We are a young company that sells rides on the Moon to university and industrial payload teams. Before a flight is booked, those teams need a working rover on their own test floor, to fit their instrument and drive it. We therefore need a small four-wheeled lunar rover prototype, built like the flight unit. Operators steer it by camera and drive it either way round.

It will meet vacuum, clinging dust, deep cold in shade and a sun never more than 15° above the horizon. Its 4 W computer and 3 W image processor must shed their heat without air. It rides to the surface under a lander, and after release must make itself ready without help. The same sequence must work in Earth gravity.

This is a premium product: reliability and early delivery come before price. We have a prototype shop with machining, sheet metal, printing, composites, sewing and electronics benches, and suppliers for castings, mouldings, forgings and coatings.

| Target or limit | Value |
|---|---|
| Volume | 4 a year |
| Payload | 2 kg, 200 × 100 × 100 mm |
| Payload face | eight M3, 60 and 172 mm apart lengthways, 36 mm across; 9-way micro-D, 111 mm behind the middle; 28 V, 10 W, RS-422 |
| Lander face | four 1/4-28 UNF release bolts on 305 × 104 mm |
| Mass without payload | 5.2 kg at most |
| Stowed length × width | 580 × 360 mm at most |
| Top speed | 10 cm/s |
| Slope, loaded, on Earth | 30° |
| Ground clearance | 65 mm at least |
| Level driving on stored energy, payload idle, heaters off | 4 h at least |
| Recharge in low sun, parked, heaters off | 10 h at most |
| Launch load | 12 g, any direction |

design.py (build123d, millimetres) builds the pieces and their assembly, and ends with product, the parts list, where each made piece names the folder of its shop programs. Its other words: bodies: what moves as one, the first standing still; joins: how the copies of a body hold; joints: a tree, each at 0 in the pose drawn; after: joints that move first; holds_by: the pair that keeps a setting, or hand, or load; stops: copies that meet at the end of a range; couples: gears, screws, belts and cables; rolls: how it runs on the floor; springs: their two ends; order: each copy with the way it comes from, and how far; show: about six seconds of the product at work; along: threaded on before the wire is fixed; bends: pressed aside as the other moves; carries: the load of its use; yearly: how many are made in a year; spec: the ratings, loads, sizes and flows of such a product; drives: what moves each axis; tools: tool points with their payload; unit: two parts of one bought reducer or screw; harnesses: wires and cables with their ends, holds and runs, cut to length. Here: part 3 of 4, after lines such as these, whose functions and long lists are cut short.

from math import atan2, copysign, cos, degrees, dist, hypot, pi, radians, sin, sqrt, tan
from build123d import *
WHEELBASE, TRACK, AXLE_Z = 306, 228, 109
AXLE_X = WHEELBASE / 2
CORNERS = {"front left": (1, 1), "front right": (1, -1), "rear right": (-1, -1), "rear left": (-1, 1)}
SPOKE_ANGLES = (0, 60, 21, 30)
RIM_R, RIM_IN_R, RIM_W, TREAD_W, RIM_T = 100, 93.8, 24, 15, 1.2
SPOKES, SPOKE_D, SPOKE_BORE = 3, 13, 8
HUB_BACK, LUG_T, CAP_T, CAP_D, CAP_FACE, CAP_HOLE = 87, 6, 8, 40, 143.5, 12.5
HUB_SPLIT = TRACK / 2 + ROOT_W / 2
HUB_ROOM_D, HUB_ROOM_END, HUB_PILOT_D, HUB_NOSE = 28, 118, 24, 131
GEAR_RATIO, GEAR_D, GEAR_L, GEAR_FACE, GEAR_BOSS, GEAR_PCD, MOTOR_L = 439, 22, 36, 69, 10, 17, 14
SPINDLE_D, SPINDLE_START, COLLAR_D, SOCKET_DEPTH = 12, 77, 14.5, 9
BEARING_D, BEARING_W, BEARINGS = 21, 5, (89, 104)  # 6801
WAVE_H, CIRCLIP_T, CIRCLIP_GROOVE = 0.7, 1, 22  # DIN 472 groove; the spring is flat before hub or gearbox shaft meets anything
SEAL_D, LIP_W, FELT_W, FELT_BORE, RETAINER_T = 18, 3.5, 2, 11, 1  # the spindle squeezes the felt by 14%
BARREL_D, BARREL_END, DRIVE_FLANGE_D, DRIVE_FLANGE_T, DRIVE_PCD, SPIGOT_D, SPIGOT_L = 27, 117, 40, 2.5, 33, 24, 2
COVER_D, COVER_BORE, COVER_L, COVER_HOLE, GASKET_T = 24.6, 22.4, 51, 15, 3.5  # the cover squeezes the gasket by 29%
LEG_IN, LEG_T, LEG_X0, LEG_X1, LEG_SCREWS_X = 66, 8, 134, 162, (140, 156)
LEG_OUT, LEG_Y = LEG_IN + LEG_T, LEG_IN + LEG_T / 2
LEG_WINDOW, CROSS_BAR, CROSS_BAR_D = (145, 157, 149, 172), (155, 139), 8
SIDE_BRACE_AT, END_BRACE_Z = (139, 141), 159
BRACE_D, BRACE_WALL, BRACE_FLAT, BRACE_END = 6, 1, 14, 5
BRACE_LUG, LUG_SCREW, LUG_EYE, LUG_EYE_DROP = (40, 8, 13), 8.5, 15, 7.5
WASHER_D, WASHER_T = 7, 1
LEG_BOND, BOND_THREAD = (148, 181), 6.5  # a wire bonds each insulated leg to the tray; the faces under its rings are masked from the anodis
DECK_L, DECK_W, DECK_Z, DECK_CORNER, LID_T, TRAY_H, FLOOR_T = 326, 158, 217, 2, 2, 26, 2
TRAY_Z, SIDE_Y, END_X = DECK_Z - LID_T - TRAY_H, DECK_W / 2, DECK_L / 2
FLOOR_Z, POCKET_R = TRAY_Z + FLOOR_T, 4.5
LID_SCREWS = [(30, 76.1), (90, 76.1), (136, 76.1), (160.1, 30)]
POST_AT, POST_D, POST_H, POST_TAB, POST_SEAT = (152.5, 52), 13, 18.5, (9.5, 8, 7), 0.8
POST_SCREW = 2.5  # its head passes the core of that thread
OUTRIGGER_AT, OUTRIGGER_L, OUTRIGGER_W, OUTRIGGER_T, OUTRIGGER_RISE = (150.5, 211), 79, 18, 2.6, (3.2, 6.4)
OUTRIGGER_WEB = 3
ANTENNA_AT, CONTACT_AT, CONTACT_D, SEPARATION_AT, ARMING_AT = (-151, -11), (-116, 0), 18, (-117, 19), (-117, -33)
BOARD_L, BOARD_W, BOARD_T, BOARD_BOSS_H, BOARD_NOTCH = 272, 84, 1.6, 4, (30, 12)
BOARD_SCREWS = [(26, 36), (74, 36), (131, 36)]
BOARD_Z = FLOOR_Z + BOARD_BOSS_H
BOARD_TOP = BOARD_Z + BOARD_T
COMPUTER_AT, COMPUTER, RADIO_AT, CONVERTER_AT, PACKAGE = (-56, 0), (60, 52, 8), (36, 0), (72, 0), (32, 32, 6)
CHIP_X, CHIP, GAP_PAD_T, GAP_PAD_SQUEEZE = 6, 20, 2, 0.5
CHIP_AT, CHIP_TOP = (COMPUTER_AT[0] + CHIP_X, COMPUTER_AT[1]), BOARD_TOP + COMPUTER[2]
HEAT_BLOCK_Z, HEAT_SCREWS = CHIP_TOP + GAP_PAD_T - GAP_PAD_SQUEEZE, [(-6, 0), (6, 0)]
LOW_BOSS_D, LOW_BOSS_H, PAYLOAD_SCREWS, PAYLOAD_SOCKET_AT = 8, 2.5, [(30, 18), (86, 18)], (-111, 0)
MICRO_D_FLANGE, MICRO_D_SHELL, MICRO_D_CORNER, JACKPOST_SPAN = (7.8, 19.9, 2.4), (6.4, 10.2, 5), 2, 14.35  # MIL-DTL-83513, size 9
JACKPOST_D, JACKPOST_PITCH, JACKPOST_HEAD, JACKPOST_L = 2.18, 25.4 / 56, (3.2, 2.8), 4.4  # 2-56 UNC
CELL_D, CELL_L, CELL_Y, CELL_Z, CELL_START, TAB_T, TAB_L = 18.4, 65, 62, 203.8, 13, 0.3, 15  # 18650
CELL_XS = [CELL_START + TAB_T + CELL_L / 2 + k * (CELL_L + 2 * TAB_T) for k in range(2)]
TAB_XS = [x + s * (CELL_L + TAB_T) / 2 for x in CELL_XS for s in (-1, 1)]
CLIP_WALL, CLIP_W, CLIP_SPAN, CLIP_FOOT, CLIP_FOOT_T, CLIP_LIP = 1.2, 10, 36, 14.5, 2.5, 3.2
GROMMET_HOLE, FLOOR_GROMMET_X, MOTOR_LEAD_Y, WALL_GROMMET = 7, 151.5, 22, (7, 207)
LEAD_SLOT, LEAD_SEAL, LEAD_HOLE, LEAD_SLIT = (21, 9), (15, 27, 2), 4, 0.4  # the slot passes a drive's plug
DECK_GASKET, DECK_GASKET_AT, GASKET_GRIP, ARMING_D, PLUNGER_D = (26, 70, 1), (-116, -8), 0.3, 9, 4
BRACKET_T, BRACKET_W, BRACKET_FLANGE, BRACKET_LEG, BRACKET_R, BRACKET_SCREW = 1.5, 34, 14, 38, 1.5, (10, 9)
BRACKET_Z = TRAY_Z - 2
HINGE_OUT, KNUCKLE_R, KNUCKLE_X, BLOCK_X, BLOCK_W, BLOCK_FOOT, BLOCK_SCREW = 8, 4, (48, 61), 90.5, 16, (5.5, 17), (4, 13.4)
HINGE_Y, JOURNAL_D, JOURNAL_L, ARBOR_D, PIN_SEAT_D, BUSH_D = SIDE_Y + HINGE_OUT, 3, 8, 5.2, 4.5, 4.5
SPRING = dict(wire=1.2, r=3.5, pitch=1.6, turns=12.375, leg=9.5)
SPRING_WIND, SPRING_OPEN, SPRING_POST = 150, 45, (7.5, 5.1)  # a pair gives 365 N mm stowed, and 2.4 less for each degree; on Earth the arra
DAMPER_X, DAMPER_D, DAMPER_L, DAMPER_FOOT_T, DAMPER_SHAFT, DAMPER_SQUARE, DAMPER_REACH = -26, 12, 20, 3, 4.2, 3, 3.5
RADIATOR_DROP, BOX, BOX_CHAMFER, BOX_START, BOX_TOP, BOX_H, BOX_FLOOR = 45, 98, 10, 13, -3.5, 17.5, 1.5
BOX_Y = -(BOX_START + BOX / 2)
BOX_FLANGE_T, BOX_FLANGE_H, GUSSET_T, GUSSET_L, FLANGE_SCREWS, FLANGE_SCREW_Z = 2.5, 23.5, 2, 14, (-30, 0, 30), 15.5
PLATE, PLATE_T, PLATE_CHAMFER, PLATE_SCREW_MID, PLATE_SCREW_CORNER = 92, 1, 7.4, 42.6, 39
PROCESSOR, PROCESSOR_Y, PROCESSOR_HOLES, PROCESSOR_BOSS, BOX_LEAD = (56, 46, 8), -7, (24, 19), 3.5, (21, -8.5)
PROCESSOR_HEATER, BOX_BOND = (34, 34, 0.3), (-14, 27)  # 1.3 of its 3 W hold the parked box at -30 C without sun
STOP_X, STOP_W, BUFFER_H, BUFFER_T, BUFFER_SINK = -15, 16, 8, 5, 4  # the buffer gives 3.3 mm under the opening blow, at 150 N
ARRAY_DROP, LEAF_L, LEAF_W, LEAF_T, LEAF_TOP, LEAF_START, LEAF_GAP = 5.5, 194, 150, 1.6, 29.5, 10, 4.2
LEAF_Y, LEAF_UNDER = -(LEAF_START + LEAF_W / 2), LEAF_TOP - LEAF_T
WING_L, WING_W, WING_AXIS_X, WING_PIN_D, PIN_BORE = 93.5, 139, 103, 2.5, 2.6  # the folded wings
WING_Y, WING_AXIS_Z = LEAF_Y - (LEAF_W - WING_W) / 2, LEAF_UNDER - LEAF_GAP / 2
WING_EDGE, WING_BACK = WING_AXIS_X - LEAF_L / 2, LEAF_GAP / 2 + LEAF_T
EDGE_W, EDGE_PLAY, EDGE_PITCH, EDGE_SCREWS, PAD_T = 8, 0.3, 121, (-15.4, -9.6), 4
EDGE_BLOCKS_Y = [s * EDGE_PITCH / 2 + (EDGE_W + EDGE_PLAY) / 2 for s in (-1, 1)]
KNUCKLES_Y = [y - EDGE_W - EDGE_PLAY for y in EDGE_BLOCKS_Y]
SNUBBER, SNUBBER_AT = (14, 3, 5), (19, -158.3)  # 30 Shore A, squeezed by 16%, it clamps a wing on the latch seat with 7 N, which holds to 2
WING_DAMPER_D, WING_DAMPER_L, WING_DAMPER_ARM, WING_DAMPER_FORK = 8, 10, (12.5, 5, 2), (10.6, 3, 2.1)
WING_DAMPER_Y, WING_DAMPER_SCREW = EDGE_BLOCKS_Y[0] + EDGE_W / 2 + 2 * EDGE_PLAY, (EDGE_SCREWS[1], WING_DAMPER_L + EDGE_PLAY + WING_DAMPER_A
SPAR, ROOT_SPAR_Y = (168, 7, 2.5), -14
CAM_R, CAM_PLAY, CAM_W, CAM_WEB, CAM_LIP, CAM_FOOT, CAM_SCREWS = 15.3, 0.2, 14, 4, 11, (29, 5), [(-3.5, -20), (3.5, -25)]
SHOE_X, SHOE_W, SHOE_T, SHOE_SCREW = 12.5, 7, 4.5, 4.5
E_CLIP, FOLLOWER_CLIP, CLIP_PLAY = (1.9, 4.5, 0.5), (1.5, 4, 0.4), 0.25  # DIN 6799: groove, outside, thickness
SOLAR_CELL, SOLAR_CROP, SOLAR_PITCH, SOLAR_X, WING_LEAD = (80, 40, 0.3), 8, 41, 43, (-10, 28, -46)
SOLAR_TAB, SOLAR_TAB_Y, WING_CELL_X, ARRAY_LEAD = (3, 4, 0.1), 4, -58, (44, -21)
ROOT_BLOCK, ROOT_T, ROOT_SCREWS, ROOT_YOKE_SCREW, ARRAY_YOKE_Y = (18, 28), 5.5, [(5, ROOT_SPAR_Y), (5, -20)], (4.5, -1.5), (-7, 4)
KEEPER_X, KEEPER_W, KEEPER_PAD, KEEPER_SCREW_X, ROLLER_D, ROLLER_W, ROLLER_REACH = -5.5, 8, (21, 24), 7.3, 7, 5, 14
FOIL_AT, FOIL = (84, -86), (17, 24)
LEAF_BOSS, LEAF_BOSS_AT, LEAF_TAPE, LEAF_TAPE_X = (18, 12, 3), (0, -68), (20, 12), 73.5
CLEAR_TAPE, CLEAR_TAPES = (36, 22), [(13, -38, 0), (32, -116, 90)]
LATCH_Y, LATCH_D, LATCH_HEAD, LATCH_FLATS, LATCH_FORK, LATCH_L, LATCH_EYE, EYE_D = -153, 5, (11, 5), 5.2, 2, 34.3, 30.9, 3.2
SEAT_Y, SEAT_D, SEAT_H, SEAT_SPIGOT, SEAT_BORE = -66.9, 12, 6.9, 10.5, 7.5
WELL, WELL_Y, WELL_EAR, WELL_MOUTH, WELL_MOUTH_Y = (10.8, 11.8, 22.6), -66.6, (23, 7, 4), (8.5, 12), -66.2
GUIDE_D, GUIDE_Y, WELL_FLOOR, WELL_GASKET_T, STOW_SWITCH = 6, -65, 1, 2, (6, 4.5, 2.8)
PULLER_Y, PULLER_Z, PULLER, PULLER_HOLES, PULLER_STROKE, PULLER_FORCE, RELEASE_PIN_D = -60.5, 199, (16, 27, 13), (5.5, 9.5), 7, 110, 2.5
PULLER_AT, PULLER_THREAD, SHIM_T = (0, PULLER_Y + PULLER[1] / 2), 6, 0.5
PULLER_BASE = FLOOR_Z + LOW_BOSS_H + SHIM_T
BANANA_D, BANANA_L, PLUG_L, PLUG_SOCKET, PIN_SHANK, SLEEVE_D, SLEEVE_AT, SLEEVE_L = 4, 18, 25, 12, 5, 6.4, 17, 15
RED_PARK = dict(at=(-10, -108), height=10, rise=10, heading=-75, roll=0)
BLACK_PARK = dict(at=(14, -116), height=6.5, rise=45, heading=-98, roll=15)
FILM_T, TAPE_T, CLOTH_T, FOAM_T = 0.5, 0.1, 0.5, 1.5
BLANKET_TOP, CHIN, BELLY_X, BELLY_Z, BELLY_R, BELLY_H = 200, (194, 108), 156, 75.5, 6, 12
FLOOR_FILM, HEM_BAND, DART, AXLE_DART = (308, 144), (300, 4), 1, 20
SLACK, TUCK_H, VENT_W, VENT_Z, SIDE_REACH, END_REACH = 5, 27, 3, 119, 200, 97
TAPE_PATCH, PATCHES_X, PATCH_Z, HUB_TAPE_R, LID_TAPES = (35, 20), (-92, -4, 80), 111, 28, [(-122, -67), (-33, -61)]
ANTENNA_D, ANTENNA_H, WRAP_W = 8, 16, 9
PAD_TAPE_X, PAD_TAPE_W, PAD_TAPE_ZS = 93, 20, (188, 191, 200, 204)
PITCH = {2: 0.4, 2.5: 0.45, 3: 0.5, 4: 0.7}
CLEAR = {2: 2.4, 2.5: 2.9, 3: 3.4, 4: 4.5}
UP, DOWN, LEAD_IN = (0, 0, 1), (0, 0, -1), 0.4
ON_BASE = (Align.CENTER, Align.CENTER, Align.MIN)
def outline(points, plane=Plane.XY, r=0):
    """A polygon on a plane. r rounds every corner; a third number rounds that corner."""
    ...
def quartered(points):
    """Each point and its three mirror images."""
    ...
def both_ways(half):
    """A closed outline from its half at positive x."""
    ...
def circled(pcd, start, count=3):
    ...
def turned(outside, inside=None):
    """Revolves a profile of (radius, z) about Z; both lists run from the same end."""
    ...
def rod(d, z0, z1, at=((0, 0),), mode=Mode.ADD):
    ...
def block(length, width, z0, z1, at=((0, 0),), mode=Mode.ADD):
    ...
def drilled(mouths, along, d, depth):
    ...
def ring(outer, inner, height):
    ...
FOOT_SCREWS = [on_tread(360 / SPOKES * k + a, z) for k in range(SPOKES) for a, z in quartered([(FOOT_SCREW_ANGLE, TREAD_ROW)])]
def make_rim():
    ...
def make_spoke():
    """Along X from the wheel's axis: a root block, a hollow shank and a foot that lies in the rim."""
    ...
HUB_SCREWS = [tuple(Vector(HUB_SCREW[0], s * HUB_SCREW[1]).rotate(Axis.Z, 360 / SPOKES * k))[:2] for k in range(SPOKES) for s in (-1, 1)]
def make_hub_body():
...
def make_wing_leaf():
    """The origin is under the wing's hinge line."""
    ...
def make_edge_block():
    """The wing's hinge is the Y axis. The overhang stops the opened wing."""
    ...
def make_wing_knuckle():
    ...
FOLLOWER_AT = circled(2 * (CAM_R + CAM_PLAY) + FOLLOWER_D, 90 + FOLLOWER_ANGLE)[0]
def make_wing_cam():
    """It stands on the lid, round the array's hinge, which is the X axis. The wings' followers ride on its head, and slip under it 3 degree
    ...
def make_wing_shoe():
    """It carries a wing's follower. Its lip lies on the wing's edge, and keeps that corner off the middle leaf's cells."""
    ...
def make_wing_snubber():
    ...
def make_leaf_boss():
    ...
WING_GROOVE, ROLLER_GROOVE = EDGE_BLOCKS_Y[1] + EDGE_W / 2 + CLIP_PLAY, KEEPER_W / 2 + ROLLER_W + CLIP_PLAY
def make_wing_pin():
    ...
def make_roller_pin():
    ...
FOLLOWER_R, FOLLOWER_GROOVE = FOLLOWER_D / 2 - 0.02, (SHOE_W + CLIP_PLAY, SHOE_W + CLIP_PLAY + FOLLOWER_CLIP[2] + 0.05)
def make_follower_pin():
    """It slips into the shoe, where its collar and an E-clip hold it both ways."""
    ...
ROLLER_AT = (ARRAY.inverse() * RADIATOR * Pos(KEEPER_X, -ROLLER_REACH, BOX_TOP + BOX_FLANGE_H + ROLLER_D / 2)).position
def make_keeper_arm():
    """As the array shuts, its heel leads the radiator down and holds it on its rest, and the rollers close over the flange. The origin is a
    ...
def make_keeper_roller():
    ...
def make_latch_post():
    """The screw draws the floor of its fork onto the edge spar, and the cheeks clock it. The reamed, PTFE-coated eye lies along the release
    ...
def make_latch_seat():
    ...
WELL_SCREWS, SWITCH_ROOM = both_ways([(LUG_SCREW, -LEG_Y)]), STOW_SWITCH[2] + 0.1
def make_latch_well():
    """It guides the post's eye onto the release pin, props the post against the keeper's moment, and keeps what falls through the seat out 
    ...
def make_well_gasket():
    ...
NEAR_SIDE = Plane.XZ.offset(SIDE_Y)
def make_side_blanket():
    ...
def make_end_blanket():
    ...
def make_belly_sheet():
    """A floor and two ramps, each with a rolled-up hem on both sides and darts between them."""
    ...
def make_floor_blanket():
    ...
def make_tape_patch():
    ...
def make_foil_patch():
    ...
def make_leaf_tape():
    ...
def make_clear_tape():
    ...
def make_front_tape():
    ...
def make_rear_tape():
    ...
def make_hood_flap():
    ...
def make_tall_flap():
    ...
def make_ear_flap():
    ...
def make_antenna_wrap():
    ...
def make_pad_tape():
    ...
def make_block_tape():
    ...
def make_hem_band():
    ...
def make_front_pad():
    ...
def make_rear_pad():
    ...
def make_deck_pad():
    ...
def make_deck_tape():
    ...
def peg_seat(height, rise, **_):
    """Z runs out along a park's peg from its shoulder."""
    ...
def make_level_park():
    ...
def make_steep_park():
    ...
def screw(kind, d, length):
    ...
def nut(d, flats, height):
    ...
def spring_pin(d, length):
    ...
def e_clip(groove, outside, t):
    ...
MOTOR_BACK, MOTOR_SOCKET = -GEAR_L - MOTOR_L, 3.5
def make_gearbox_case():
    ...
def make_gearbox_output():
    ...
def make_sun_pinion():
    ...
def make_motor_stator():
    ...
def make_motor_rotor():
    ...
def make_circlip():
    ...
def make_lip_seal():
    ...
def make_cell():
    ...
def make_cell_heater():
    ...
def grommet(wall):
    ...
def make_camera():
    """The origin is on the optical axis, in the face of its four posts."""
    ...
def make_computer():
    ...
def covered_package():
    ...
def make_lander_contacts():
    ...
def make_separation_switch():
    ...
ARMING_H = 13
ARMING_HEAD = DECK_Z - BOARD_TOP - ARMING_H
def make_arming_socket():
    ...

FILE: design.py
def make_arming_plug():
    """It lies flush with the deck, and is drawn by an M3 screw."""
    with BuildPart() as plug:
        rod(5, -8, 0)
        rod(ARMING_D, 0, ARMING_HEAD)
        rod(3, 1, ARMING_HEAD, mode=Mode.SUBTRACT)
    return plug.part


def make_payload_socket():
    """The origin is in the face of its flange, which the jackposts draw onto the tray's floor."""
    (width, length, t), shell = MICRO_D_FLANGE, MICRO_D_SHELL
    with BuildPart() as socket:
        block(width, length, 0, t)
        with BuildSketch(Plane.XY.offset(-shell[2])):
            RectangleRounded(*shell[:2], MICRO_D_CORNER)
        extrude(amount=shell[2] + BOARD_BOSS_H)
        with BuildSketch():
            RectangleRounded(shell[0] - 1.6, shell[1] - 1.6, MICRO_D_CORNER - 0.8)
        extrude(amount=-shell[2], mode=Mode.SUBTRACT)
        rod(JACKPOST_D, 0, t, JACKPOSTS, Mode.SUBTRACT)
    return socket.part


def make_jackpost():
    flats, height = JACKPOST_HEAD
    with BuildPart() as post:
        with BuildSketch():
            RegularPolygon(flats / 2, 6, major_radius=False)
        extrude(amount=height)
        rod(JACKPOST_D, -JACKPOST_L, 0)
        rod(JACKPOST_D, 0.5, height, mode=Mode.SUBTRACT)
    return post.part


def make_damper_case():
    """The hinge is the X axis; the tray's wall lies toward +Y, and the shaft leaves toward +X."""
    with BuildPart() as case:
        Cylinder(DAMPER_D / 2, DAMPER_L, rotation=(0, 90, 0))
        block(BLOCK_W, DAMPER_FOOT_T, 0.5 - BLOCK_FOOT[1], 0, [(0, HINGE_OUT - DAMPER_FOOT_T / 2)])
        block(BLOCK_W, HINGE_OUT, -5, 0, [(0, HINGE_OUT / 2)])
        Cylinder(DAMPER_D / 2 - 1.5, DAMPER_L - 4, rotation=(0, 90, 0), mode=Mode.SUBTRACT)
        drilled([(0, 0, 0)], (1, 0, 0), DAMPER_SHAFT + 0.06, DAMPER_L)
        drilled([(s * BLOCK_SCREW[0], 0, -BLOCK_SCREW[1]) for s in (-1, 1)], (0, 1, 0), CLEAR[2.5], HINGE_OUT)
    return case.part


def make_damper_rotor():
    knuckle, square = KNUCKLE_X[0] + DAMPER_X, DAMPER_SQUARE - 0.1
    with BuildPart() as rotor:
        rod(DAMPER_D - 3.2, 2.1 - DAMPER_L / 2, DAMPER_L / 2 - 2.1)
        rod(DAMPER_SHAFT, 0, knuckle - 2)
        block(square, square, 0, knuckle + DAMPER_REACH)
    return rotor.part


def make_wing_damper_case():
    """The wing's hinge is the Y axis. Its fork straddles an edge block, whose face is at the origin."""
    (width, reach, height), r = WING_DAMPER_FORK, WING_DAMPER_D / 2
    with BuildPart() as case:
        block(width, 2 * reach, 0, height)
        block(2 * KNUCKLE_R + 0.1, reach, 0, height, [(0, -reach / 2)], Mode.SUBTRACT)
        Cylinder(r, WING_DAMPER_L, rotation=(-90, 0, 0), align=ON_BASE)
        drilled([(0, 0, 0)], (0, 1, 0), PIN_BORE, WING_DAMPER_L)
        drilled([(0, 1, 0)], (0, 1, 0), WING_DAMPER_D - 1.8, WING_DAMPER_L - 2)
        drilled([(0, 1, 0)], (0, 1, 0), DAMPER_SHAFT + 0.06, WING_DAMPER_L)
    return case.part


def make_wing_damper_rotor():
    """The hinge pin passes through it, and its arm is screwed to the wing."""
    (length, width, t), y = WING_DAMPER_ARM, WING_DAMPER_SCREW[1]
    with BuildPart() as rotor:
        with Locations(Rot(-90, 0, 0)):
            rod(WING_DAMPER_D - 2, 1.1, WING_DAMPER_L - 1.1)
            rod(DAMPER_SHAFT, 1.1, y)
            rod(WING_DAMPER_D - 2, y - width / 2, y + width / 2)
        block(length, width, -LEAF_GAP / 2, t - LEAF_GAP / 2, [(-length / 2, y)])
        drilled([(0, 0, 0)], (0, 1, 0), PIN_BORE, y + width)
        rod(2, -LEAF_GAP / 2, t, [WING_DAMPER_SCREW], Mode.SUBTRACT)
    return rotor.part


def make_antenna():
    with BuildPart() as stub:
        turned([(3, -9), (3, 0), (5, 0), (5, 1.5), (ANTENNA_D / 2, 2.5), (ANTENNA_D / 2, ANTENNA_H, 1.5), (1, ANTENNA_H)])
    return stub.part


def make_pin_puller():
    """The origin is in the middle of its base. The pin runs along Y, and leaves toward -Y."""
    (width, length, height), axis = PULLER, PULLER_Z - PULLER_BASE
    with BuildPart() as case:
        block(width, length, 0, height)
        rod(2.5, 0, PULLER_THREAD, quartered([PULLER_HOLES]), Mode.SUBTRACT)
        drilled([(0, -length / 2, axis)], (0, 1, 0), RELEASE_PIN_D + 0.06, 6)
        drilled([(0, 6 - length / 2, axis)], (0, 1, 0), 5.06, PULLER_STROKE + 6)
    return case.part


def make_release_pin():
    with BuildPart() as pin:
        turned([(0.6, -8), (RELEASE_PIN_D / 2, -7), (RELEASE_PIN_D / 2, 6), (2.5, 6), (2.5, 12)])
    return pin.part


def make_stow_switch():
    with BuildPart() as switch:
        block(*STOW_SWITCH[:2], 0, STOW_SWITCH[2])
        rod(2, STOW_SWITCH[2], 4.85)
    return switch.part


def make_processor():
    length, width, height = PROCESSOR
    with BuildPart() as module:
        block(length, width, 0, 2)
        block(length - 16, width, 2, height)
        rod(CLEAR[2.5], 0, 2, quartered([PROCESSOR_HOLES]), Mode.SUBTRACT)
    return module.part


def make_solar_cell():
    length, width, t = SOLAR_CELL
    with BuildPart() as cell:
        extrude(outline(both_ways([(length / 2, -width / 2), (length / 2, width / 2 - SOLAR_CROP), (length / 2 - SOLAR_CROP, width / 2)])), t)
        block(*SOLAR_TAB[:2], 0, SOLAR_TAB[2], [((length + SOLAR_TAB[0]) / 2, s * SOLAR_TAB_Y) for s in (-1, 1)])  # silver tabs, plus toward +Y
    return cell.part


def make_plug_body():
    """The origin is in the mouth of its stacking socket; the wire enters by the sleeve along X."""
    with BuildPart() as body:
        turned([(2.8, 0), (5, 0, 1.8), (5, 6, 6), (3.8, 13, 12), (3.8, PLUG_L, 1), (2.6, PLUG_L)])
        with Locations(Pos(0, 0, SLEEVE_AT) * Rot(0, 90, 0)):
            rod(SLEEVE_D, 0, SLEEVE_L)
        rod(BANANA_D, 0, PLUG_SOCKET, mode=Mode.SUBTRACT)
        rod(BANANA_D, PLUG_L - PIN_SHANK, PLUG_L, mode=Mode.SUBTRACT)
    return body.part


def make_plug_pin():
    r = BANANA_D / 2
    with BuildPart() as pin:
        turned([(r, -PIN_SHANK), (r, 0), (r + 0.5, 0), (r + 0.5, 3), (r - 0.2, 3), (r + 0.2, BANANA_L / 2 + 1, 20), (r - 0.2, BANANA_L, 1.4), (0.2, BANANA_L)])
    return pin.part


# ---- Where the copies stand
def frame(origin, x_dir, z_dir):
    return Plane(origin, x_dir=x_dir, z_dir=z_dir).location


def facing(origin, z_dir):
    return Plane(origin, z_dir=z_dir).location


def each(frames, *places):
    return [f * p for f in frames for p in places]


def spots(points, z):
    return [Pos(x, y, z) for x, y in points]


def between(a, b, flat):
    return frame((Vector(a) + Vector(b)) / 2, Vector(b) - Vector(a), flat)


FLIP, HALF_TURN = Rot(180, 0, 0), Rot(0, 0, 180)
ENDS = [Pos(0, 0, 0), HALF_TURN]
DRIVES = [frame((sx * AXLE_X, 0, AXLE_Z), (-sy, 0, 0), (0, sy, 0)) for sx, sy in CORNERS.values()]
WHEELS = [d * Rot(0, 0, 90 + sy * a) for d, (_, sy), a in zip(DRIVES, CORNERS.values(), SPOKE_ANGLES)]
RIMS = each(WHEELS, Pos(0, 0, TRACK / 2))
EYE_Z = TRAY_Z - LUG_EYE_DROP
SIDE_BRACES = [((sx * LUG_EYE, sy * (LEG_OUT + BRACE_WALL), EYE_Z), (sx * SIDE_BRACE_AT[0], sy * (LEG_OUT + BRACE_WALL), SIDE_BRACE_AT[1]), (0, sy, 0)) for sx, sy in CORNERS.values()]
END_BRACES = [((sx * (LEG_X0 - BRACE_WALL), sy * LUG_EYE, EYE_Z), (sx * (LEG_X0 - BRACE_WALL), sy * LEG_Y, END_BRACE_Z), (-sx, 0, 0)) for sx, sy in CORNERS.values()]
CELLS = quartered([(x, CELL_Y) for x in CELL_XS])
CLIPS = [Pos(x, y, CELL_Z) * Rot(0, 0, 180 * (y < 0)) for x, y in CELLS]
LEG_BONDS = [facing((sx * LEG_BOND[0], sy * LEG_IN, LEG_BOND[1]), (0, -sy, 0)) for sx, sy in CORNERS.values()]
BRACKETS = each(ENDS, Pos(END_X, 0, BRACKET_Z))
CAMERAS = each(BRACKETS, CAMERA_FACE)
HINGES = [Pos(0, -HINGE_Y, DECK_Z), Pos(0, HINGE_Y, DECK_Z) * HALF_TURN]
SPRING_AXES = [frame((0, -HINGE_Y, DECK_Z), (0, 1, 0), (1, 0, 0)), frame((0, HINGE_Y, DECK_Z), (0, 1, 0), (1, 0, 0)) * Rot(0, 0, ARRAY_SPRING_TURN)]
SPRING_X = BLOCK_X - BLOCK_W / 2 - SPRING["wire"] / 2 - 0.2
SIDE_BOX = RADIATOR * Pos(0, BOX_Y, BOX_TOP)
PROCESSOR_Z = BOX_FLOOR + PROCESSOR_BOSS - BOX_H
WINGS = [ARRAY * Pos(0, WING_Y, WING_AXIS_Z) * end * Pos(WING_AXIS_X, 0, 0) for end in ENDS]
WING_PINS = each(WINGS, frame((0, 0, 0), (-1, 0, 0), (0, 1, 0)))
WING_SPRINGS = each(WINGS, frame((0, KNUCKLES_Y[1] - EDGE_W / 2 - 0.5, 0), (0, 0, -1), (0, -1, 0)))
ROLLER_PIN = ARRAY * frame(ROLLER_AT, DOWN, (1, 0, 0))
SIDES = each(ENDS, NEAR_SIDE.location)
PARKS = [ARRAY * Pos(*park["at"], LEAF_TOP) * Rot(0, 0, park["heading"]) for park in (RED_PARK, BLACK_PARK)]
PLUGS = [place * peg_seat(**park) * Rot(0, 0, 180 - park["roll"]) for place, park in zip(PARKS, (RED_PARK, BLACK_PARK))]
LATCH = ARRAY * Pos(0, LATCH_Y, LEAF_UNDER)
DAMPER, REST = HINGES[1] * Pos(-DAMPER_X, 0, 0), HINGES[0] * Pos(STOP_X, 0, 0)
SHOES = each([ARRAY], Pos(SHOE_X, 0, 0), Pos(-SHOE_X, 0, 0))
FOLLOWERS = each([ARRAY], *[frame((s * (SHOE_X - SHOE_W / 2), *FOLLOWER_AT), UP, (s, 0, 0)) for s in (1, -1)])
PLATE_TAPES = [Rot(0, 0, a) * Pos(x, 3 - PLATE / 2, PLATE_T) for a, x in ((0, -19), (0, 19), (90, -19), (90, 19), (-90, -19), (-90, 19))]


def outward(x, y, z):
    """Both ends of a hinge, with Z pointing away from the middle."""
    return [facing((s * x, y, z), (s, 0, 0)) for s in (1, -1)]


def foot_screws(t):
    """The two screws of a foot, so thick, on the tray's wall under a hinge."""
    return [facing((s * BLOCK_SCREW[0], HINGE_OUT - t, -BLOCK_SCREW[1]), (0, -1, 0)) for s in (1, -1)]


def both_grooves(groove):
    return [Pos(0, 0, groove), FLIP * Pos(0, 0, groove)]


def copies(piece, places):
    return [place * piece for place in places]


if __name__ == "__main__":
    assembly = Compound(children=[
        Pos(0, 0, TRAY_Z) * make_tray(),  # Tray-1
        Pos(0, 0, DECK_Z - LID_T) * make_lid(),  # Lid-1
        *copies(screw("ISO10642", 2, 6), spots(quartered(LID_SCREWS), DECK_Z)),  # Lid screw
        *copies(make_lander_cone(), each(ENDS, Pos(*POST_AT, DECK_Z - POST_SEAT))),  # Lander cone
        *copies(make_lander_cup(), each(ENDS, Pos(POST_AT[0], -POST_AT[1], DECK_Z - POST_SEAT))),  # Lander cup
        *copies(screw("ISO4762", POST_SCREW, 12), spots(quartered([POST_AT]), DECK_Z - POST_SEAT + POST_SCREW_Z)),  # Post screw
        *copies(make_outrigger(), [Pos(sx * OUTRIGGER_AT[0], sy * SIDE_Y, DECK_Z) * Rot(0, 0, 90 - 90 * sy) for sx, sy in CORNERS.values()]),  # Outrigger
        *copies(screw("ISO4762", 3, 8), [facing((sx * OUTRIGGER_AT[0], sy * (SIDE_Y + OUTRIGGER_WEB), OUTRIGGER_AT[1]), (0, sy, 0)) for sx, sy in CORNERS.values()]),  # Outrigger screw

        *copies(make_rim(), RIMS),  # Rim
        *copies(make_spoke(), each(RIMS, *PolarLocations(0, SPOKES).local_locations)),  # Spoke
        *copies(screw("ISO4762", 2, 6), each(RIMS, *FOOT_SCREWS)),  # Rim screw
        *copies(make_hub_body(), RIMS),  # Hub body
        *copies(make_hub_cap(), each(WHEELS, Pos(0, 0, HUB_SPLIT))),  # Hub cap
        *copies(screw("ISO4762", 2.5, 25), each(WHEELS, *spots(HUB_SCREWS, HUB_SPLIT + CAP_T - CAP_SCREW_SINK))),  # Hub screw
        *copies(ring(12, 4.3, 1), each(WHEELS, Pos(0, 0, HUB_NOSE))),  # Axle washer
        *copies(screw("ISO4762", 4, 8), each(WHEELS, Pos(0, 0, HUB_NOSE + 1))),  # Axle screw
        *copies(make_spindle(), each(WHEELS, Pos(0, 0, SPINDLE_START))),  # Spindle

        *copies(make_leg(), each(DRIVES[1::2], Pos(0, 0, LEG_IN))),  # Leg
        *copies(make_mirrored_leg(), each(DRIVES[0::2], Pos(0, 0, LEG_IN))),  # Mirrored leg
        *copies(make_drive_housing(), each(DRIVES, Pos(0, 0, LEG_OUT))),  # Drive housing
        *copies(screw("ISO7380", 2.5, 8), each(DRIVES, *spots(circled(DRIVE_PCD, 90), LEG_OUT + DRIVE_FLANGE_T))),  # Housing screw
        *copies(ring(14.9, SPINDLE_D, BEARING_W), each(DRIVES, *[Pos(0, 0, s) for s in BEARINGS])),  # Bearing inner ring
        *copies(ring(BEARING_D, 15.3, BEARING_W), each(DRIVES, *[Pos(0, 0, s) for s in BEARINGS])),  # Bearing outer ring
        *copies(make_seal_retainer(), each(DRIVES, Pos(0, 0, BEARINGS[1] + BEARING_W))),  # Seal retainer
        *copies(ring(20.8, 18, WAVE_H), each(DRIVES, Pos(0, 0, BEARINGS[0] - WAVE_H))),  # Wave spring
        *copies(make_circlip(), each(DRIVES, Pos(0, 0, CIRCLIP_AT))),  # Circlip
        *copies(make_lip_seal(), each(DRIVES, Pos(0, 0, LEG_OUT + BEARING_STOP))),  # Lip seal
        *copies(ring(SEAL_D, FELT_BORE, FELT_W), each(DRIVES, Pos(0, 0, LEG_OUT + BEARING_STOP + LIP_W))),  # Felt ring
        *copies(make_gearbox_case(), each(DRIVES, Pos(0, 0, GEAR_FACE))),  # Gearbox case
        *copies(make_gearbox_output(), each(WHEELS, Pos(0, 0, GEAR_FACE))),  # Gearbox output
        *copies(make_sun_pinion(), each(DRIVES, Pos(0, 0, GEAR_FACE - GEAR_L + 1))),  # Sun pinion
        *copies(make_motor_stator(), each(DRIVES, Pos(0, 0, GEAR_FACE - GEAR_L))),  # Motor stator
        *copies(make_motor_rotor(), each(DRIVES, Pos(0, 0, GEAR_FACE - GEAR_L))),  # Motor rotor
        *copies(screw("ISO10642", 2, 6), each(DRIVES, *spots(circled(GEAR_PCD, 90), LEG_OUT - SPIGOT_L))),  # Gearbox screw
        *copies(make_cover_gasket(), each(DRIVES, Pos(0, 0, GEAR_FACE + MOTOR_BACK - GASKET_T))),  # Cover gasket
        *copies(make_motor_cover(), each(DRIVES, Pos(0, 0, LEG_IN) * FLIP)),  # Motor cover
        *copies(screw("ISO7380", 2.5, 8), each(each(DRIVES, Pos(0, 0, LEG_IN) * FLIP), *spots(circled(DRIVE_PCD, 90), DRIVE_FLANGE_T))),  # Cover screw
        *copies(ring(COVER_D + 0.7, COVER_D + 0.1, 20), each(DRIVES, Pos(0, 0, GEAR_FACE - GEAR_L))),  # Drive heater

        *copies(make_leg_bush(), spots(LEG_SCREWS, TRAY_Z - WASHER_T)),  # Leg bush
        *copies(make_thermal_washer(), spots(LEG_SCREWS, FLOOR_Z)),  # Thermal washer
        *copies(screw("ISO7380", 3, 12), spots(LEG_SCREWS, FLOOR_Z + WASHER_T)),  # Leg screw
        *copies(screw("ISO7380", 2.5, 5), LEG_BONDS + each(spots(quartered([POST_AT]), TRAY_Z), FLIP) + [SIDE_BOX * Pos(*BOX_BOND, PROCESSOR_Z)]),  # Bonding screw
        *copies(make_cross_bar(), each(ENDS, facing((CROSS_BAR[0], 0, CROSS_BAR[1]), (0, 1, 0)))),  # Cross bar
        *copies(screw("ISO7380", 3, 16), [facing((sx * CROSS_BAR[0], sy * LEG_OUT, CROSS_BAR[1]), (0, sy, 0)) for sx, sy in CORNERS.values()]),  # Cross bar screw
        *copies(make_brace_lug(), each(ENDS, Pos(0, LEG_Y, TRAY_Z), Pos(END_LUG_X, 0, TRAY_Z) * Rot(0, 0, 90))),  # Brace lug
        *copies(screw("ISO7380", 3, 12), spots([p for p in LUG_SCREWS if p not in WELL_SCREWS], FLOOR_Z)),  # Lug screw
        *copies(make_side_brace(), [between(*b) for b in SIDE_BRACES]),  # Side brace
        *copies(make_end_brace(), [between(*b) for b in END_BRACES]),  # End brace
        *copies(screw("ISO7380", 3, 8), [facing(p, n) * Pos(0, 0, BRACE_WALL) for a, b, n in SIDE_BRACES + END_BRACES for p in (a, b)]),  # Brace screw

        *copies(make_cell_clip(), CLIPS),  # Cell clip
        *copies(screw("ISO7380", 2.5, 6), spots(CLIP_SCREWS, FLOOR_Z + LOW_BOSS_H + CLIP_FOOT_T)),  # Clip screw
        *copies(make_cell(), each(CLIPS, Pos(-CELL_L / 2, 0, 0) * Rot(0, 90, 0))),  # Cell
        *copies(make_cell_tab(), [frame((sx * x - TAB_T / 2, sy * CELL_Y, CELL_Z), (0, -sy, 0), (1, 0, 0)) for sx, sy in CORNERS.values() for x in TAB_XS]),  # Cell tab
        *copies(make_cell_heater(), CLIPS),  # Cell heater
        Pos(0, 0, BOARD_Z) * make_main_board(),  # Main board-1
        *copies(screw("ISO7380", 2.5, 6), spots(quartered(BOARD_SCREWS), BOARD_TOP)),  # Board screw
        Pos(*COMPUTER_AT, BOARD_TOP) * make_computer(),  # Computer module-1
        Pos(*CHIP_AT, CHIP_TOP) * patch(CHIP, CHIP, GAP_PAD_T),  # Gap pad-1
        Pos(*CHIP_AT, HEAT_BLOCK_Z) * make_heat_block(),  # Heat block-1
        *copies(screw("ISO10642", 2, 6), each([Pos(*CHIP_AT)], *spots(HEAT_SCREWS, DECK_Z))),  # Heat block screw
        Pos(*RADIO_AT, BOARD_TOP) * covered_package(),  # Radio module-1
        Pos(*CONVERTER_AT, BOARD_TOP) * covered_package(),  # Payload converter-1
        Pos(*CONTACT_AT, BOARD_TOP) * make_lander_contacts(),  # Lander contacts-1
        *copies(make_separation_switch(), spots(SEPARATION_SWITCHES, BOARD_TOP)),  # Separation switch
        Pos(*ARMING_AT, BOARD_TOP) * make_arming_socket(),  # Arming socket-1
        Pos(*ARMING_AT, BOARD_TOP + ARMING_H) * make_arming_plug(),  # Arming plug-1
        Pos(0, 0, DECK_Z - LID_T - DECK_GASKET[2]) * make_deck_gasket(),  # Deck gasket-1
        Pos(*PAYLOAD_SOCKET_AT, FLOOR_Z) * make_payload_socket(),  # Payload socket-1
        *copies(make_jackpost(), each([Pos(*PAYLOAD_SOCKET_AT, TRAY_Z) * FLIP], *spots(JACKPOSTS, 0))),  # Jackpost
        *copies(make_lead_seal(), spots(LEAD_SLOTS, TRAY_Z - LEAD_SEAL[2])),  # Lead seal
        *copies(grommet(FLOOR_T), spots(FLOOR_GROMMETS, TRAY_Z) + [facing((WALL_GROMMET[0], s * SIDE_Y, WALL_GROMMET[1]), (0, -s, 0)) for s in (-1, 1)]),  # Grommet
        *copies(make_camera_bracket(), BRACKETS),  # Camera bracket
        *copies(screw("ISO7380", 2.5, 6), each(BRACKETS, *[facing((BRACKET_T, s * BRACKET_SCREW[0], BRACKET_SCREW[1]), (1, 0, 0)) for s in (-1, 1)])),  # Bracket screw
        *copies(make_camera(), CAMERAS),  # Camera
        *copies(screw("ISO4762", 2, 5), each(CAMERAS, *spots(CAMERA_SCREWS, BRACKET_T))),  # Camera screw
        Pos(*ANTENNA_AT, DECK_Z) * make_antenna(),  # Antenna-1
        Pos(*ANTENNA_AT, DECK_Z - LID_T - 3.2) * Rot(0, 0, 90) * nut(6, 10, 3.2),  # Antenna nut-1
        Pos(*PULLER_AT, PULLER_BASE - SHIM_T) * make_puller_shim(),  # Puller shim-1
        Pos(*PULLER_AT, PULLER_BASE) * make_pin_puller(),  # Pin puller-1
        facing((0, PULLER_Y, PULLER_Z), (0, 1, 0)) * make_release_pin(),  # Release pin-1
        *copies(screw("ISO10642", 2.5, 10), each(spots(PULLER_SCREWS, TRAY_Z), FLIP)),  # Puller screw
        Pos(0, GUIDE_Y, FLOOR_Z) * make_stow_switch(),  # Stow switch-1
        Pos(0, SEAT_Y, DECK_Z) * make_latch_seat(),  # Latch seat-1
        Pos(0, 0, FLOOR_Z) * make_latch_well(),  # Latch well-1
        *copies(screw("ISO7380", 3, 16), spots(WELL_SCREWS, FLOOR_Z + WELL_EAR[2])),  # Well screw
        Pos(0, WELL_MOUTH_Y, FLOOR_Z + WELL[2]) * make_well_gasket(),  # Well gasket-1

        *copies(make_near_rest(), spots(NEAR_RESTS, REST_FOOT_Z)),  # Near rest
        *copies(make_far_rest(), spots(FAR_RESTS, REST_FOOT_Z)),  # Far rest
        *copies(make_rest_pad(), spots(NEAR_RESTS + FAR_RESTS[:2], REST_PAD_Z)),  # Rest pad
        *copies(make_rest_cushion(), spots(FAR_RESTS[2:], REST_PAD_Z)),  # Rest cushion

        *copies(make_hinge_block(), each(HINGES, Pos(BLOCK_X, 0, 0), Pos(-BLOCK_X, 0, 0))),  # Hinge block
        *copies(screw("ISO10642", 2.5, 10), each(each(HINGES, Pos(BLOCK_X, 0, 0), Pos(-BLOCK_X, 0, 0)), *foot_screws(BLOCK_FOOT[0]))),  # Block screw
        *copies(make_hinge_pin(), each(HINGES, *outward(KNUCKLE_X[1] + END_PLAY, 0, 0))),  # Hinge pin
        *copies(spring_pin(2, 8), each(HINGES, *outward(BLOCK_X - BLOCK_W / 2 - 3, SPRING_POST[1], -SPRING_POST[0]))),  # Block post
        *copies(spring_pin(2, 8), each([RADIATOR], *outward(KNUCKLE_X[1] - 5, *RADIATOR_POST)) + each([ARRAY], *outward(KNUCKLE_X[1] - 5, *ARRAY_POST))),  # Yoke post
        *copies(ring(BUSH_D, JOURNAL_D, JOURNAL_L), each([RADIATOR, ARRAY], *outward(KNUCKLE_X[1] - JOURNAL_L, 0, 0))),  # Hinge bush
        *copies(make_right_hand_spring(), each(SPRING_AXES, Pos(0, 0, -SPRING_X))),  # Right hand spring
        *copies(make_left_hand_spring(), each(SPRING_AXES, Pos(0, 0, SPRING_X))),  # Left hand spring
        DAMPER * make_damper_case(),  # Damper case-1
        DAMPER * Rot(-ARRAY_DROP, 0, 0) * Rot(0, 90, 0) * make_damper_rotor(),  # Damper rotor-1
        *copies(screw("ISO7380", 2.5, 8), each([DAMPER], *foot_screws(DAMPER_FOOT_T))),  # Damper screw

        Pos(STOP_X, BUFFER_SINK - SIDE_Y, DECK_Z - BUFFER_H / 2) * Rot(90, 0, 0) * make_stop_buffer(),  # Stop buffer-1
        REST * make_radiator_rest(),  # Radiator rest-1
        *copies(screw("ISO10642", 2.5, 10), each([REST], *foot_screws(BLOCK_FOOT[0]))),  # Rest screw
        RADIATOR * make_radiator_yoke(),  # Radiator yoke-1
        SIDE_BOX * make_radiator_box(),  # Radiator box-1
        *copies(screw("ISO4762", 2.5, 6), each([RADIATOR], *[facing((x, -BOX_START - BOX_FLANGE_T, FLANGE_SCREW_Z), (0, -1, 0)) for x in FLANGE_SCREWS])),  # Flange screw
        SIDE_BOX * Pos(0, PROCESSOR_Y, PROCESSOR_Z) * make_processor(),  # Image processor-1
        SIDE_BOX * Pos(0, PROCESSOR_Y, PROCESSOR_Z + PROCESSOR[2]) * patch(*PROCESSOR_HEATER),  # Processor heater-1
        *copies(screw("ISO7380", 2.5, 6), each([SIDE_BOX], *spots(PROCESSOR_SCREWS, PROCESSOR_Z + 2))),  # Processor screw
        SIDE_BOX * facing((BOX_LEAD[0], BOX / 2, BOX_LEAD[1]), (0, -1, 0)) * grommet(BOX_FLANGE_T),  # Box grommet-1
        SIDE_BOX * make_radiator_plate(),  # Radiator plate-1
        *copies(screw("ISO4762", 2.5, 6), each([SIDE_BOX], *spots(PLATE_SCREWS, PLATE_T))),  # Plate screw
        SIDE_BOX * Pos(0, 0, -BOX_H - FILM_T) * make_box_band(),  # Box band-1
        SIDE_BOX * Pos(0, 0, -BOX_H - FILM_T) * make_box_blanket(),  # Box blanket-1
        *copies(make_plate_tape(), each([SIDE_BOX], *PLATE_TAPES)),  # Plate tape

        ARRAY * make_array_yoke(),  # Array yoke-1
        ARRAY * Pos(0, 0, LEAF_TOP) * make_root_block(),  # Root block-1
        *copies(screw("ISO10642", 2.5, 10), each([ARRAY], *spots(both_ways([ROOT_YOKE_SCREW]), LEAF_TOP + ROOT_T))),  # Yoke screw
        *copies(screw("ISO10642", 2, 10), each([ARRAY], *spots(ROOT_BOLTS, LEAF_TOP + ROOT_T))),  # Root screw
        ARRAY * Pos(0, 0, LEAF_UNDER) * make_middle_leaf(),  # Middle leaf-1
        ARRAY * Pos(0, ROOT_SPAR_Y, LEAF_UNDER - SPAR[2]) * make_root_spar(),  # Root spar-1
        ARRAY * Pos(0, LATCH_Y, LEAF_UNDER - SPAR[2]) * make_edge_spar(),  # Edge spar-1
        ARRAY * Pos(0, LATCH_Y, LEAF_TOP) * make_keeper_arm(),  # Keeper arm-1
        ROLLER_PIN * make_roller_pin(),  # Roller pin-1
        *copies(e_clip(*E_CLIP), each([ROLLER_PIN], *both_grooves(ROLLER_GROOVE))),  # Roller clip
        *copies(make_keeper_roller(), each([ARRAY * Pos(ROLLER_AT)], *outward(KEEPER_W / 2, 0, 0))),  # Keeper roller
        LATCH * make_latch_post(),  # Latch post-1
        ARRAY * Pos(0, LATCH_Y, LEAF_TOP + PAD_T) * screw("ISO10642", 3, 12),  # Latch screw-1
        *copies(make_edge_block(), each(WINGS, *[Pos(0, y, 0) for y in EDGE_BLOCKS_Y])),  # Edge block
        *copies(screw("ISO10642", 2, 8), each([ARRAY], *spots(KEEPER_BOLTS, LEAF_TOP + PAD_T))),  # Leaf screw
        *copies(screw("ISO7045", 2, 8), each([ARRAY], *spots(EDGE_BOLTS, LEAF_TOP + PAD_T))),  # Edge screw
        *copies(nut(2, 4, 1.6), each([ARRAY], *spots(ROOT_BOLTS[2:] + EDGE_BOLTS, LEAF_UNDER - 1.6))),  # Leaf nut
        *copies(make_wing_leaf(), each(WINGS, Pos(0, 0, -WING_BACK))),  # Wing leaf
        *copies(make_wing_knuckle(), each(WINGS, *[Pos(0, y, 0) for y in KNUCKLES_Y])),  # Wing knuckle
        *copies(screw("ISO10642", 2, 8), each(each(WINGS, *spots(KNUCKLE_BOLTS, -WING_BACK - PAD_T)), FLIP)),  # Wing screw
        *copies(nut(2, 4, 1.6), each(WINGS, *spots(KNUCKLE_BOLTS, -LEAF_GAP / 2))),  # Wing nut
        *copies(make_wing_pin(), WING_PINS),  # Wing pin
        *copies(e_clip(*E_CLIP), each(WING_PINS, *both_grooves(WING_GROOVE))),  # Wing clip
        *copies(make_wing_spring(), WING_SPRINGS),  # Wing spring
        *copies(make_wing_damper_case(), each(WINGS, Pos(0, WING_DAMPER_Y, 0))),  # Wing damper case
        *copies(make_wing_damper_rotor(), each(WINGS, Pos(0, WING_DAMPER_Y, 0))),  # Wing damper rotor
        *copies(screw("ISO7045", 2, 4), each(WINGS, Pos(*WING_DAMPER_HOLE, -WING_BACK) * FLIP)),  # Wing damper screw
        Pos(0, HINGE_Y, DECK_Z) * make_wing_cam(),  # Wing cam-1
        *copies(screw("ISO4762", 2, 6), each(each([Pos(0, HINGE_Y, DECK_Z)], *spots(CAM_SCREWS, -LID_T)), FLIP)),  # Cam screw
        *copies(make_wing_shoe(), SHOES),  # Wing shoe
        *copies(screw("ISO4762", 2, 6), each(SHOES, Pos(0, WING_START - SHOE_SCREW, LEAF_UNDER - LEAF_GAP))),  # Shoe screw
        *copies(make_follower_pin(), FOLLOWERS),  # Follower pin
        *copies(e_clip(*FOLLOWER_CLIP), each(FOLLOWERS, Pos(0, 0, FOLLOWER_GROOVE[0]))),  # Follower clip
        *copies(make_wing_snubber(), each([ARRAY], *spots(both_ways([SNUBBER_AT]), LEAF_UNDER - SNUBBER[2]))),  # Wing snubber
        *copies(make_solar_cell(), each([ARRAY * Pos(0, LEAF_Y, LEAF_UNDER)], *[end * Pos(SOLAR_X, k * SOLAR_PITCH) * FLIP for end in ENDS for k in (-1, 0, 1)])
                + each(WINGS, *[Pos(WING_CELL_X, k * SOLAR_PITCH, -LEAF_GAP / 2) for k in (-1, 0, 1)])),  # Solar cell
        ARRAY * Pos(*LEAF_BOSS_AT, LEAF_TOP) * make_leaf_boss(),  # Leaf boss-1
        *copies(make_leaf_tape(), each([ARRAY * Pos(0, LEAF_Y)], *spots(quartered([(LEAF_TAPE_X, (LEAF_W - LEAF_TAPE[1]) / 2)]), LEAF_TOP))),  # Leaf tape
        *copies(make_clear_tape(), [ARRAY * Pos(x, y, LEAF_TOP) * Rot(0, 0, a) for x, y, a in CLEAR_TAPES]),  # Clear tape
        *copies(make_foil_patch(), each([ARRAY], *spots(both_ways([FOIL_AT]), LEAF_TOP))),  # Foil patch
        PARKS[0] * make_level_park(),  # Level park-1
        PARKS[1] * make_steep_park(),  # Steep park-1
        PLUGS[0] * make_plug_body(),  # Red plug-1
        PLUGS[0] * Pos(0, 0, PLUG_L) * make_plug_pin(),  # Red plug pin-1
        PLUGS[1] * make_plug_body(),  # Black plug-1
        PLUGS[1] * Pos(0, 0, PLUG_L) * make_plug_pin(),  # Black plug pin-1

        *copies(make_side_blanket(), SIDES),  # Side blanket
        *copies(make_end_blanket(), ENDS),  # End blanket
        Pos(0, 0, BELLY_Z) * make_belly_sheet(),  # Belly sheet-1
        Pos(0, 0, BELLY_Z) * make_floor_blanket(),  # Floor blanket-1
        *copies(make_hood_flap(), ENDS),  # Hood flap
        ENDS[0] * make_tall_flap(),  # Tall flap-1
        ENDS[0] * make_ear_flap(),  # Ear flap-1
        HINGES[0] * Pos(BLOCK_X, 0, 0) * make_block_tape(),  # Block tape-1
        *copies(make_hem_band(), each(SIDES, Pos(0, BELLY_Z + BELLY_H - HEM_BAND[1] / 2, FILM_T + TAPE_T + CLOTH_T))),  # Hem band
        *copies(make_front_tape(), SIDES),  # Front tape
        *copies(make_rear_tape(), SIDES),  # Rear tape
        *copies(make_tape_patch(), each(SIDES, *[Pos(x, PATCH_Z, SLACK + FILM_T) for x in PATCHES_X]) + spots(LID_TAPES, DECK_Z)),  # Tape patch
        *copies(make_antenna_wrap(), each([Pos(*ANTENNA_AT, DECK_Z)], Pos(0, 0, 0), Pos(0, 0, TAPE_T) * Rot(0, 0, -90))),  # Antenna wrap
        ENDS[0] * make_front_pad(),  # Front pad-1
        ENDS[0] * make_rear_pad(),  # Rear pad-1
        *copies(make_pad_tape(), each(SIDES[:1], *spots(both_ways([(PAD_TAPE_X, 0)]), FILM_T + TAPE_T))),  # Pad tape
        Pos(0, 0, DECK_Z) * make_deck_pad(),  # Deck pad-1
        Pos(0, 0, DECK_Z) * make_deck_tape(),  # Deck tape-1
    ])


# ---- The product
def names(piece, count, first=1):
    return [f"{piece}-{k}" for k in range(first, first + count)]


def share(i, *pieces):
    """The copies that belong to the i-th of several like units; (name, n) where a unit has n of them."""
    pairs = [p if isinstance(p, tuple) else (p, 1) for p in pieces]
    return [copy for name, n in pairs for copy in names(name, n, i * n + 1)]


def point(place, *xyz):
    return [round(v, 2) for v in (place * Pos(*xyz)).position]


def way(place, *xyz):
    return [round(v, 5) for v in ((place * Pos(*xyz)).position - place.position).normalized()]


def times(direction, length):
    return [round(v * length, 3) for v in direction]


def put(what, source=None, travel=20, **more):
    step = {"put": [what] if isinstance(what, str) else what, **more}
    return {**step, "from": list(source), "travel": travel} if source else step


def made(material, finish, *pieces, **more):
    return {name: {"folder": name.lower().replace(" ", "_"), "material": material, "finish": finish, **more} for name in pieces}


def bought(what, *pieces, **more):
    return {name: {"bought": what, "finish": "stainless steel", **more} for name in pieces}


def joined(first, second, how):
    """Pairs off two lists; each copy of the shorter one takes its share of the longer."""
    return [[a, second[k * len(second) // len(first)], how] for k, a in enumerate(first)]


def threads(d, z0, z1, at=((0, 0),), male=False, pitch=None):
    return [{"male": male, "d": d, "pitch": pitch or PITCH[d], "from": [x, y, z0], "to": [x, y, z1]} for x, y in at]


def spring_tips(place, wire, r, pitch, turns, leg, hand=1):
    return point(place, r, -leg, 0), point(place * Rot(0, 0, 360 * turns), r, leg, hand * pitch * turns)


def of_leg(i, piece):
    return [f"{piece}-{i + 1}", f"{piece}-{i + 5}"]


def drive_steps(i):
    out, inboard = way(DRIVES[i], *UP), way(DRIVES[i], *DOWN)
    inner, outer = zip(share(i, ("Bearing inner ring", 2)), share(i, ("Bearing outer ring", 2)))
    return [
        {"group": f"spindle {i + 1}", "steps": [put(share(i, "Spindle")), put(list(inner), inboard, 25), put(list(outer), out, 35)]},
        {"group": f"bearing unit {i + 1}", "steps": [
            put(share(i, "Drive housing")), put(share(i, "Felt ring"), inboard, 50), put(share(i, "Lip seal"), inboard, 50), put(share(i, "Seal retainer"), inboard, 50),
            put(f"@spindle {i + 1}", inboard, 70), put(share(i, "Wave spring"), inboard, 25), put(share(i, "Circlip"), inboard, 25)]},
        {"group": f"drive {i + 1}", "steps": [
            put(LEG_COPIES[i]), put(of_leg(i, "Leg bush"), UP),
            put(share(i, *GEARMOTOR_PARTS), inboard, 30), put(share(i, ("Gearbox screw", 3)), out), put(f"@bearing unit {i + 1}", out),
            put(share(i, ("Housing screw", 3)), out), put(share(i, "Cover gasket"), inboard), put(share(i, "Motor cover"), inboard, 55),
            put(share(i, ("Cover screw", 3)), inboard), put(share(i, "Drive heater"), inboard, 42)]}]


def wheel_steps(i):
    out, inboard = way(DRIVES[i], *UP), way(DRIVES[i], *DOWN)
    return [
        {"group": f"wheel {i + 1}", "steps": [
            put(share(i, "Rim")),
            *[put(spoke, way(RIMS[i] * Rot(0, 0, 360 / SPOKES * k), -1, 0, 0), 8) for k, spoke in enumerate(share(i, ("Spoke", SPOKES)))],
            *[put(name, way(RIMS[i] * place, *UP), 12) for name, place in zip(share(i, ("Rim screw", 12)), FOOT_SCREWS)],
            put(share(i, "Hub body"), inboard, 30), put(share(i, "Hub cap"), out), put(share(i, ("Hub screw", 6)), out, 45)]},
        put(f"@wheel {i + 1}", out, 45), put(share(i, "Axle washer"), out), put(share(i, "Axle screw"), out, 30)]


def cell_pair_steps(i):
    outer, inner = (list(CORNERS.values())[i][0], 0, 0), (-list(CORNERS.values())[i][0], 0, 0)
    tabs = share(i, ("Cell tab", 4))
    return [*[{"group": f"tabbed cell {n}", "steps": [put(f"Cell-{n}"), put(tabs[k], inner), put(tabs[k + 1], outer)]} for n, k in ((i + 1, 0), (i + 5, 2))],
            {"group": f"cell pair {i + 1}", "steps": [put(f"@tabbed cell {i + 1}"), put(f"@tabbed cell {i + 5}", outer), put([f"Cell heater-{i + n}" for n in (1, 5)], UP)]},
            put(f"@cell pair {i + 1}", UP, 30)]


def wing_steps(i):
    up, down = way(ARRAY, *UP), way(ARRAY, *DOWN)
    return {"group": f"wing {i + 1}", "steps": [
        put(share(i, "Wing leaf")), put(names("Solar cell", 3, 7 + 3 * i), up), put(share(i, ("Wing knuckle", 2)), down), put(share(i, ("Wing screw", 4)), down),
        put(share(i, ("Wing nut", 4)), up), put(share(i, "Wing shoe"), down), put(share(i, "Shoe screw"), up), put(share(i, "Follower pin"), END_WAYS[1 - i]),
        put(share(i, "Follower clip"), down), put(share(i, "Wing damper case", "Wing damper rotor"), up), put(share(i, "Wing damper screw"), down), put(RESTS[i::2], down)]}


def hinge_steps(i):
    """Each block gets its pin, post and spring on the bench, slides into the yoke, and is screwed to the wall before the next one comes."""
    steps = []
    for k, s in enumerate((1, -1), 2 * i):
        out, inward = way(HINGES[i], s, 0, 0), way(HINGES[i], -s, 0, 0)
        spring = share(i, "Left hand spring" if out[0] > 0 else "Right hand spring")
        steps += [{"group": f"hinge {k + 1}", "steps": [put(share(k, "Hinge block")), put(share(k, "Hinge pin", "Block post"), inward), put(spring, inward, 35)]},
                  put(f"@hinge {k + 1}", out, 30), put(share(k, ("Block screw", 2)), SIDE_WAYS[i], 12)]
    return steps


BARE, PEEK, FILM, TAPE = "aluminium", "#c4bfac plastic", "#b4561a plastic", "#e0a408 plastic"
SPRING_STEEL = "stainless spring steel 301"
GEARMOTOR = "planetary gearbox 22 mm 439:1, 3 N m, with flat brushless motor 20 mm 24 V 5 W and Hall sensors"
GEARMOTOR_PARTS = ("Gearbox case", "Gearbox output", "Sun pinion", "Motor stator", "Motor rotor")
PULLER_UNIT = f"spring-return paraffin pin puller actuator {PULLER_FORCE} N, {PULLER_STROKE} mm stroke, side load 300 N, two circuits of 5 V 2.5 W"
WING_DAMPER_UNIT = "sealed viscous rotary damper 8 x 10 with hollow shaft, fork and arm, 0.008 N m s/rad, 0.05 N m"
PLUG_UNIT = "stackable 4 mm banana plug with side entry, 60 V 16 A"
DAMPER_UNIT = "sealed viscous rotary damper 12 x 20 with foot, 0.2 N m s/rad, 1 N m"
LEG_COPIES = ["Mirrored leg-1", "Leg-1", "Mirrored leg-2", "Leg-2"]
WHEEL_PARTS = ("Rim", ("Spoke", SPOKES), ("Rim screw", 12), "Hub body", "Hub cap", ("Hub screw", 6), "Axle washer", "Axle screw", "Spindle",
               ("Bearing inner ring", 2), "Gearbox output")
WING_NAMES, ARRAY_RANGE = ("front wing", "rear wing"), 90 + ARRAY_DROP
RELEASED = {"release": PULLER_STROKE, "array": ARRAY_RANGE}
BOARD_UNITS = ["Computer module-1", "Radio module-1", "Payload converter-1", "Lander contacts-1", *names("Separation switch", 2), "Arming socket-1"]
LEAF_TRIM = ("Leaf boss", "Level park", "Steep park", ("Leaf tape", 4), ("Clear tape", 2))
FRONT_FLAPS, HINGE_PADS, POLES = ["Hood flap-1", "Tall flap-1", "Ear flap-1"], ["Front pad-1", "Rear pad-1"], ("Red", "Black")
RESTS, REST_PADS = names("Near rest", 2) + names("Far rest", 4), names("Rest pad", 4) + names("Rest cushion", 2)
SIDE_WAYS, END_WAYS = [(0, -1, 0), (0, 1, 0)], [(1, 0, 0), (-1, 0, 0)]
ARRAY_UP, ARRAY_DOWN, BOX_UP = way(ARRAY, *UP), way(ARRAY, *DOWN), way(RADIATOR, *UP)
TOP_SPEED = round(degrees(100 / RIM_R))  # 10 cm/s


def board_end(number, **more):
    return {"board": "Main board-1", "ref": f"J{number}", **more}


def unit_end(copy, by, place, at, out, row=None, **more):
    return {"on": copy, "by": by, "at": point(place, *at), "out": way(place, *out), **({"row": way(place, *row)} if row else {}), **more}


def stuck(copy, by, place, at, along):
    return {"on": copy, "by": by, "at": point(place, *at), "along": way(place, *along)}


def potted(k, rise=0):
    """Silicone fills a wall grommet round its lead, and keeps the dust out."""
    return stuck(f"Grommet-{3 + k}", "glue", ROVER, (WALL_GROMMET[0], SIDE_WAYS[k][1] * (SIDE_Y - FLOOR_T / 2), WALL_GROMMET[1] + rise), (0, 1, 0))


def pin_to_pin(first, second, gauge, *wires, start=1, skin="PTFE"):
    return [[net, f"{first}.{start + k}", f"{second}.{1 + k}", f"AWG{gauge} {colour} {skin}", amps] for k, (net, colour, amps) in enumerate(wires)]


def usb_wires(port, rail, amps):
    return pin_to_pin("board", "unit", 30, (rail, "red", amps), (f"USB{port}_N", "white", 0.02), (f"USB{port}_P", "green", 0.02), ("GND", "black", amps))


def heater_wires(end, gauge, switched, thermistor, amps, start=1):
    return pin_to_pin("board", end, gauge, ("+28V_HEAT", "red", amps), (switched, "grey", amps), (thermistor, "violet", 0.001), ("GND", "black", 0.001), start=start)


def twisted(*via, **more):
    return {"via": list(via), "cover": "twisted", **more}


def drive_harness(i):
    (corner, (sx, sy)), tag = list(CORNERS.items())[i], CORNER_TAGS[i]
    at = lambda x, y, z: [sx * x, sy * y, z]
    return {
        "name": f"Drive {corner}", "after": "Board screw-1",
        "ends": {"board": board_end(5 + i, keyed="each lead reaches only its own corner"),
                 "motor": unit_end(f"Motor stator-{i + 1}", "PicoBlade 8", DRIVES[i], (0, 0, GEAR_FACE + MOTOR_BACK - MOTOR_SOCKET), DOWN, (1, 0, 0), keyed=f"label {tag}"),
                 "heater": unit_end(f"Drive heater-{i + 1}", "lead", DRIVES[i], (0, COVER_D / 2 + 0.35, GEAR_FACE - GEAR_L + 1), (0, 1, -1), (1, 0, 0), pitch=1)},
        "holds": {"leg": {"tie": LEG_COPIES[i], "at": at(LEG_X1 - 2.5, LEG_IN - 1.7, 163), "along": UP},
                  "bar": {"tie": f"Cross bar-{1 + (sx < 0)}", "at": at(CROSS_BAR[0], 44, CROSS_BAR[1] + CROSS_BAR_D / 2 + 1.7), "along": [0, 1, 0]}},
        "runs": [["board", 80, at(147, MOTOR_LEAD_Y, 198), at(FLOOR_GROMMET_X, MOTOR_LEAD_Y, 190), at(153, 28, 180), at(158, 56, 177), "leg", 35, at(157, 59, 147), "bar",
                  75, at(152, 28, 146), at(146, 16, 138), at(150, 5, 120), "motor"],
                 ["bar", 48, at(158, 32, 145), at(162, 26, 137), at(156, 27, 128), "heater"]],
        "wires": pin_to_pin("board", "motor", 28, *[(f"{p}_{tag}", c, 0.35) for p, c in zip("UVW", ("brown", "orange", "yellow"))], ("+5V_SENSORS", "red", 0.02), ("GND", "black", 0.02),
                            *[(f"HALL{k}_{tag}", c, 0.001) for k, c in enumerate(("green", "blue", "white"), 1)])
        + heater_wires("heater", 28, f"HEAT_{tag}", f"DRIVE_NTC_{tag}", 0.04, 9)}


def bond_harness(i):
    """It bleeds the running gear's charge to the tray, and passes only 0.7 mW/K of heat."""
    corner, (sx, sy) = list(CORNERS.items())[i]
    at = lambda x, y, z: [sx * x, sy * y, z]
    return {
        "name": f"Bond {corner}", "after": f"Bonding screw-{i + 5}",
        "ends": {"leg": unit_end(LEG_COPIES[i], "ring M2.5", ROVER, at(LEG_BOND[0], LEG_IN, LEG_BOND[1]), at(-1, 0, 0), at(0, -1, 0)),
                 "tray": unit_end("Tray-1", "ring M2.5", ROVER, at(*POST_AT, TRAY_Z), at(-1, 0, 0), DOWN)},
        "runs": [["leg", 38, at(128, 59, 184), "tray"]],
        "wires": pin_to_pin("leg", "tray", 28, ("GND", "green", 0.001))}
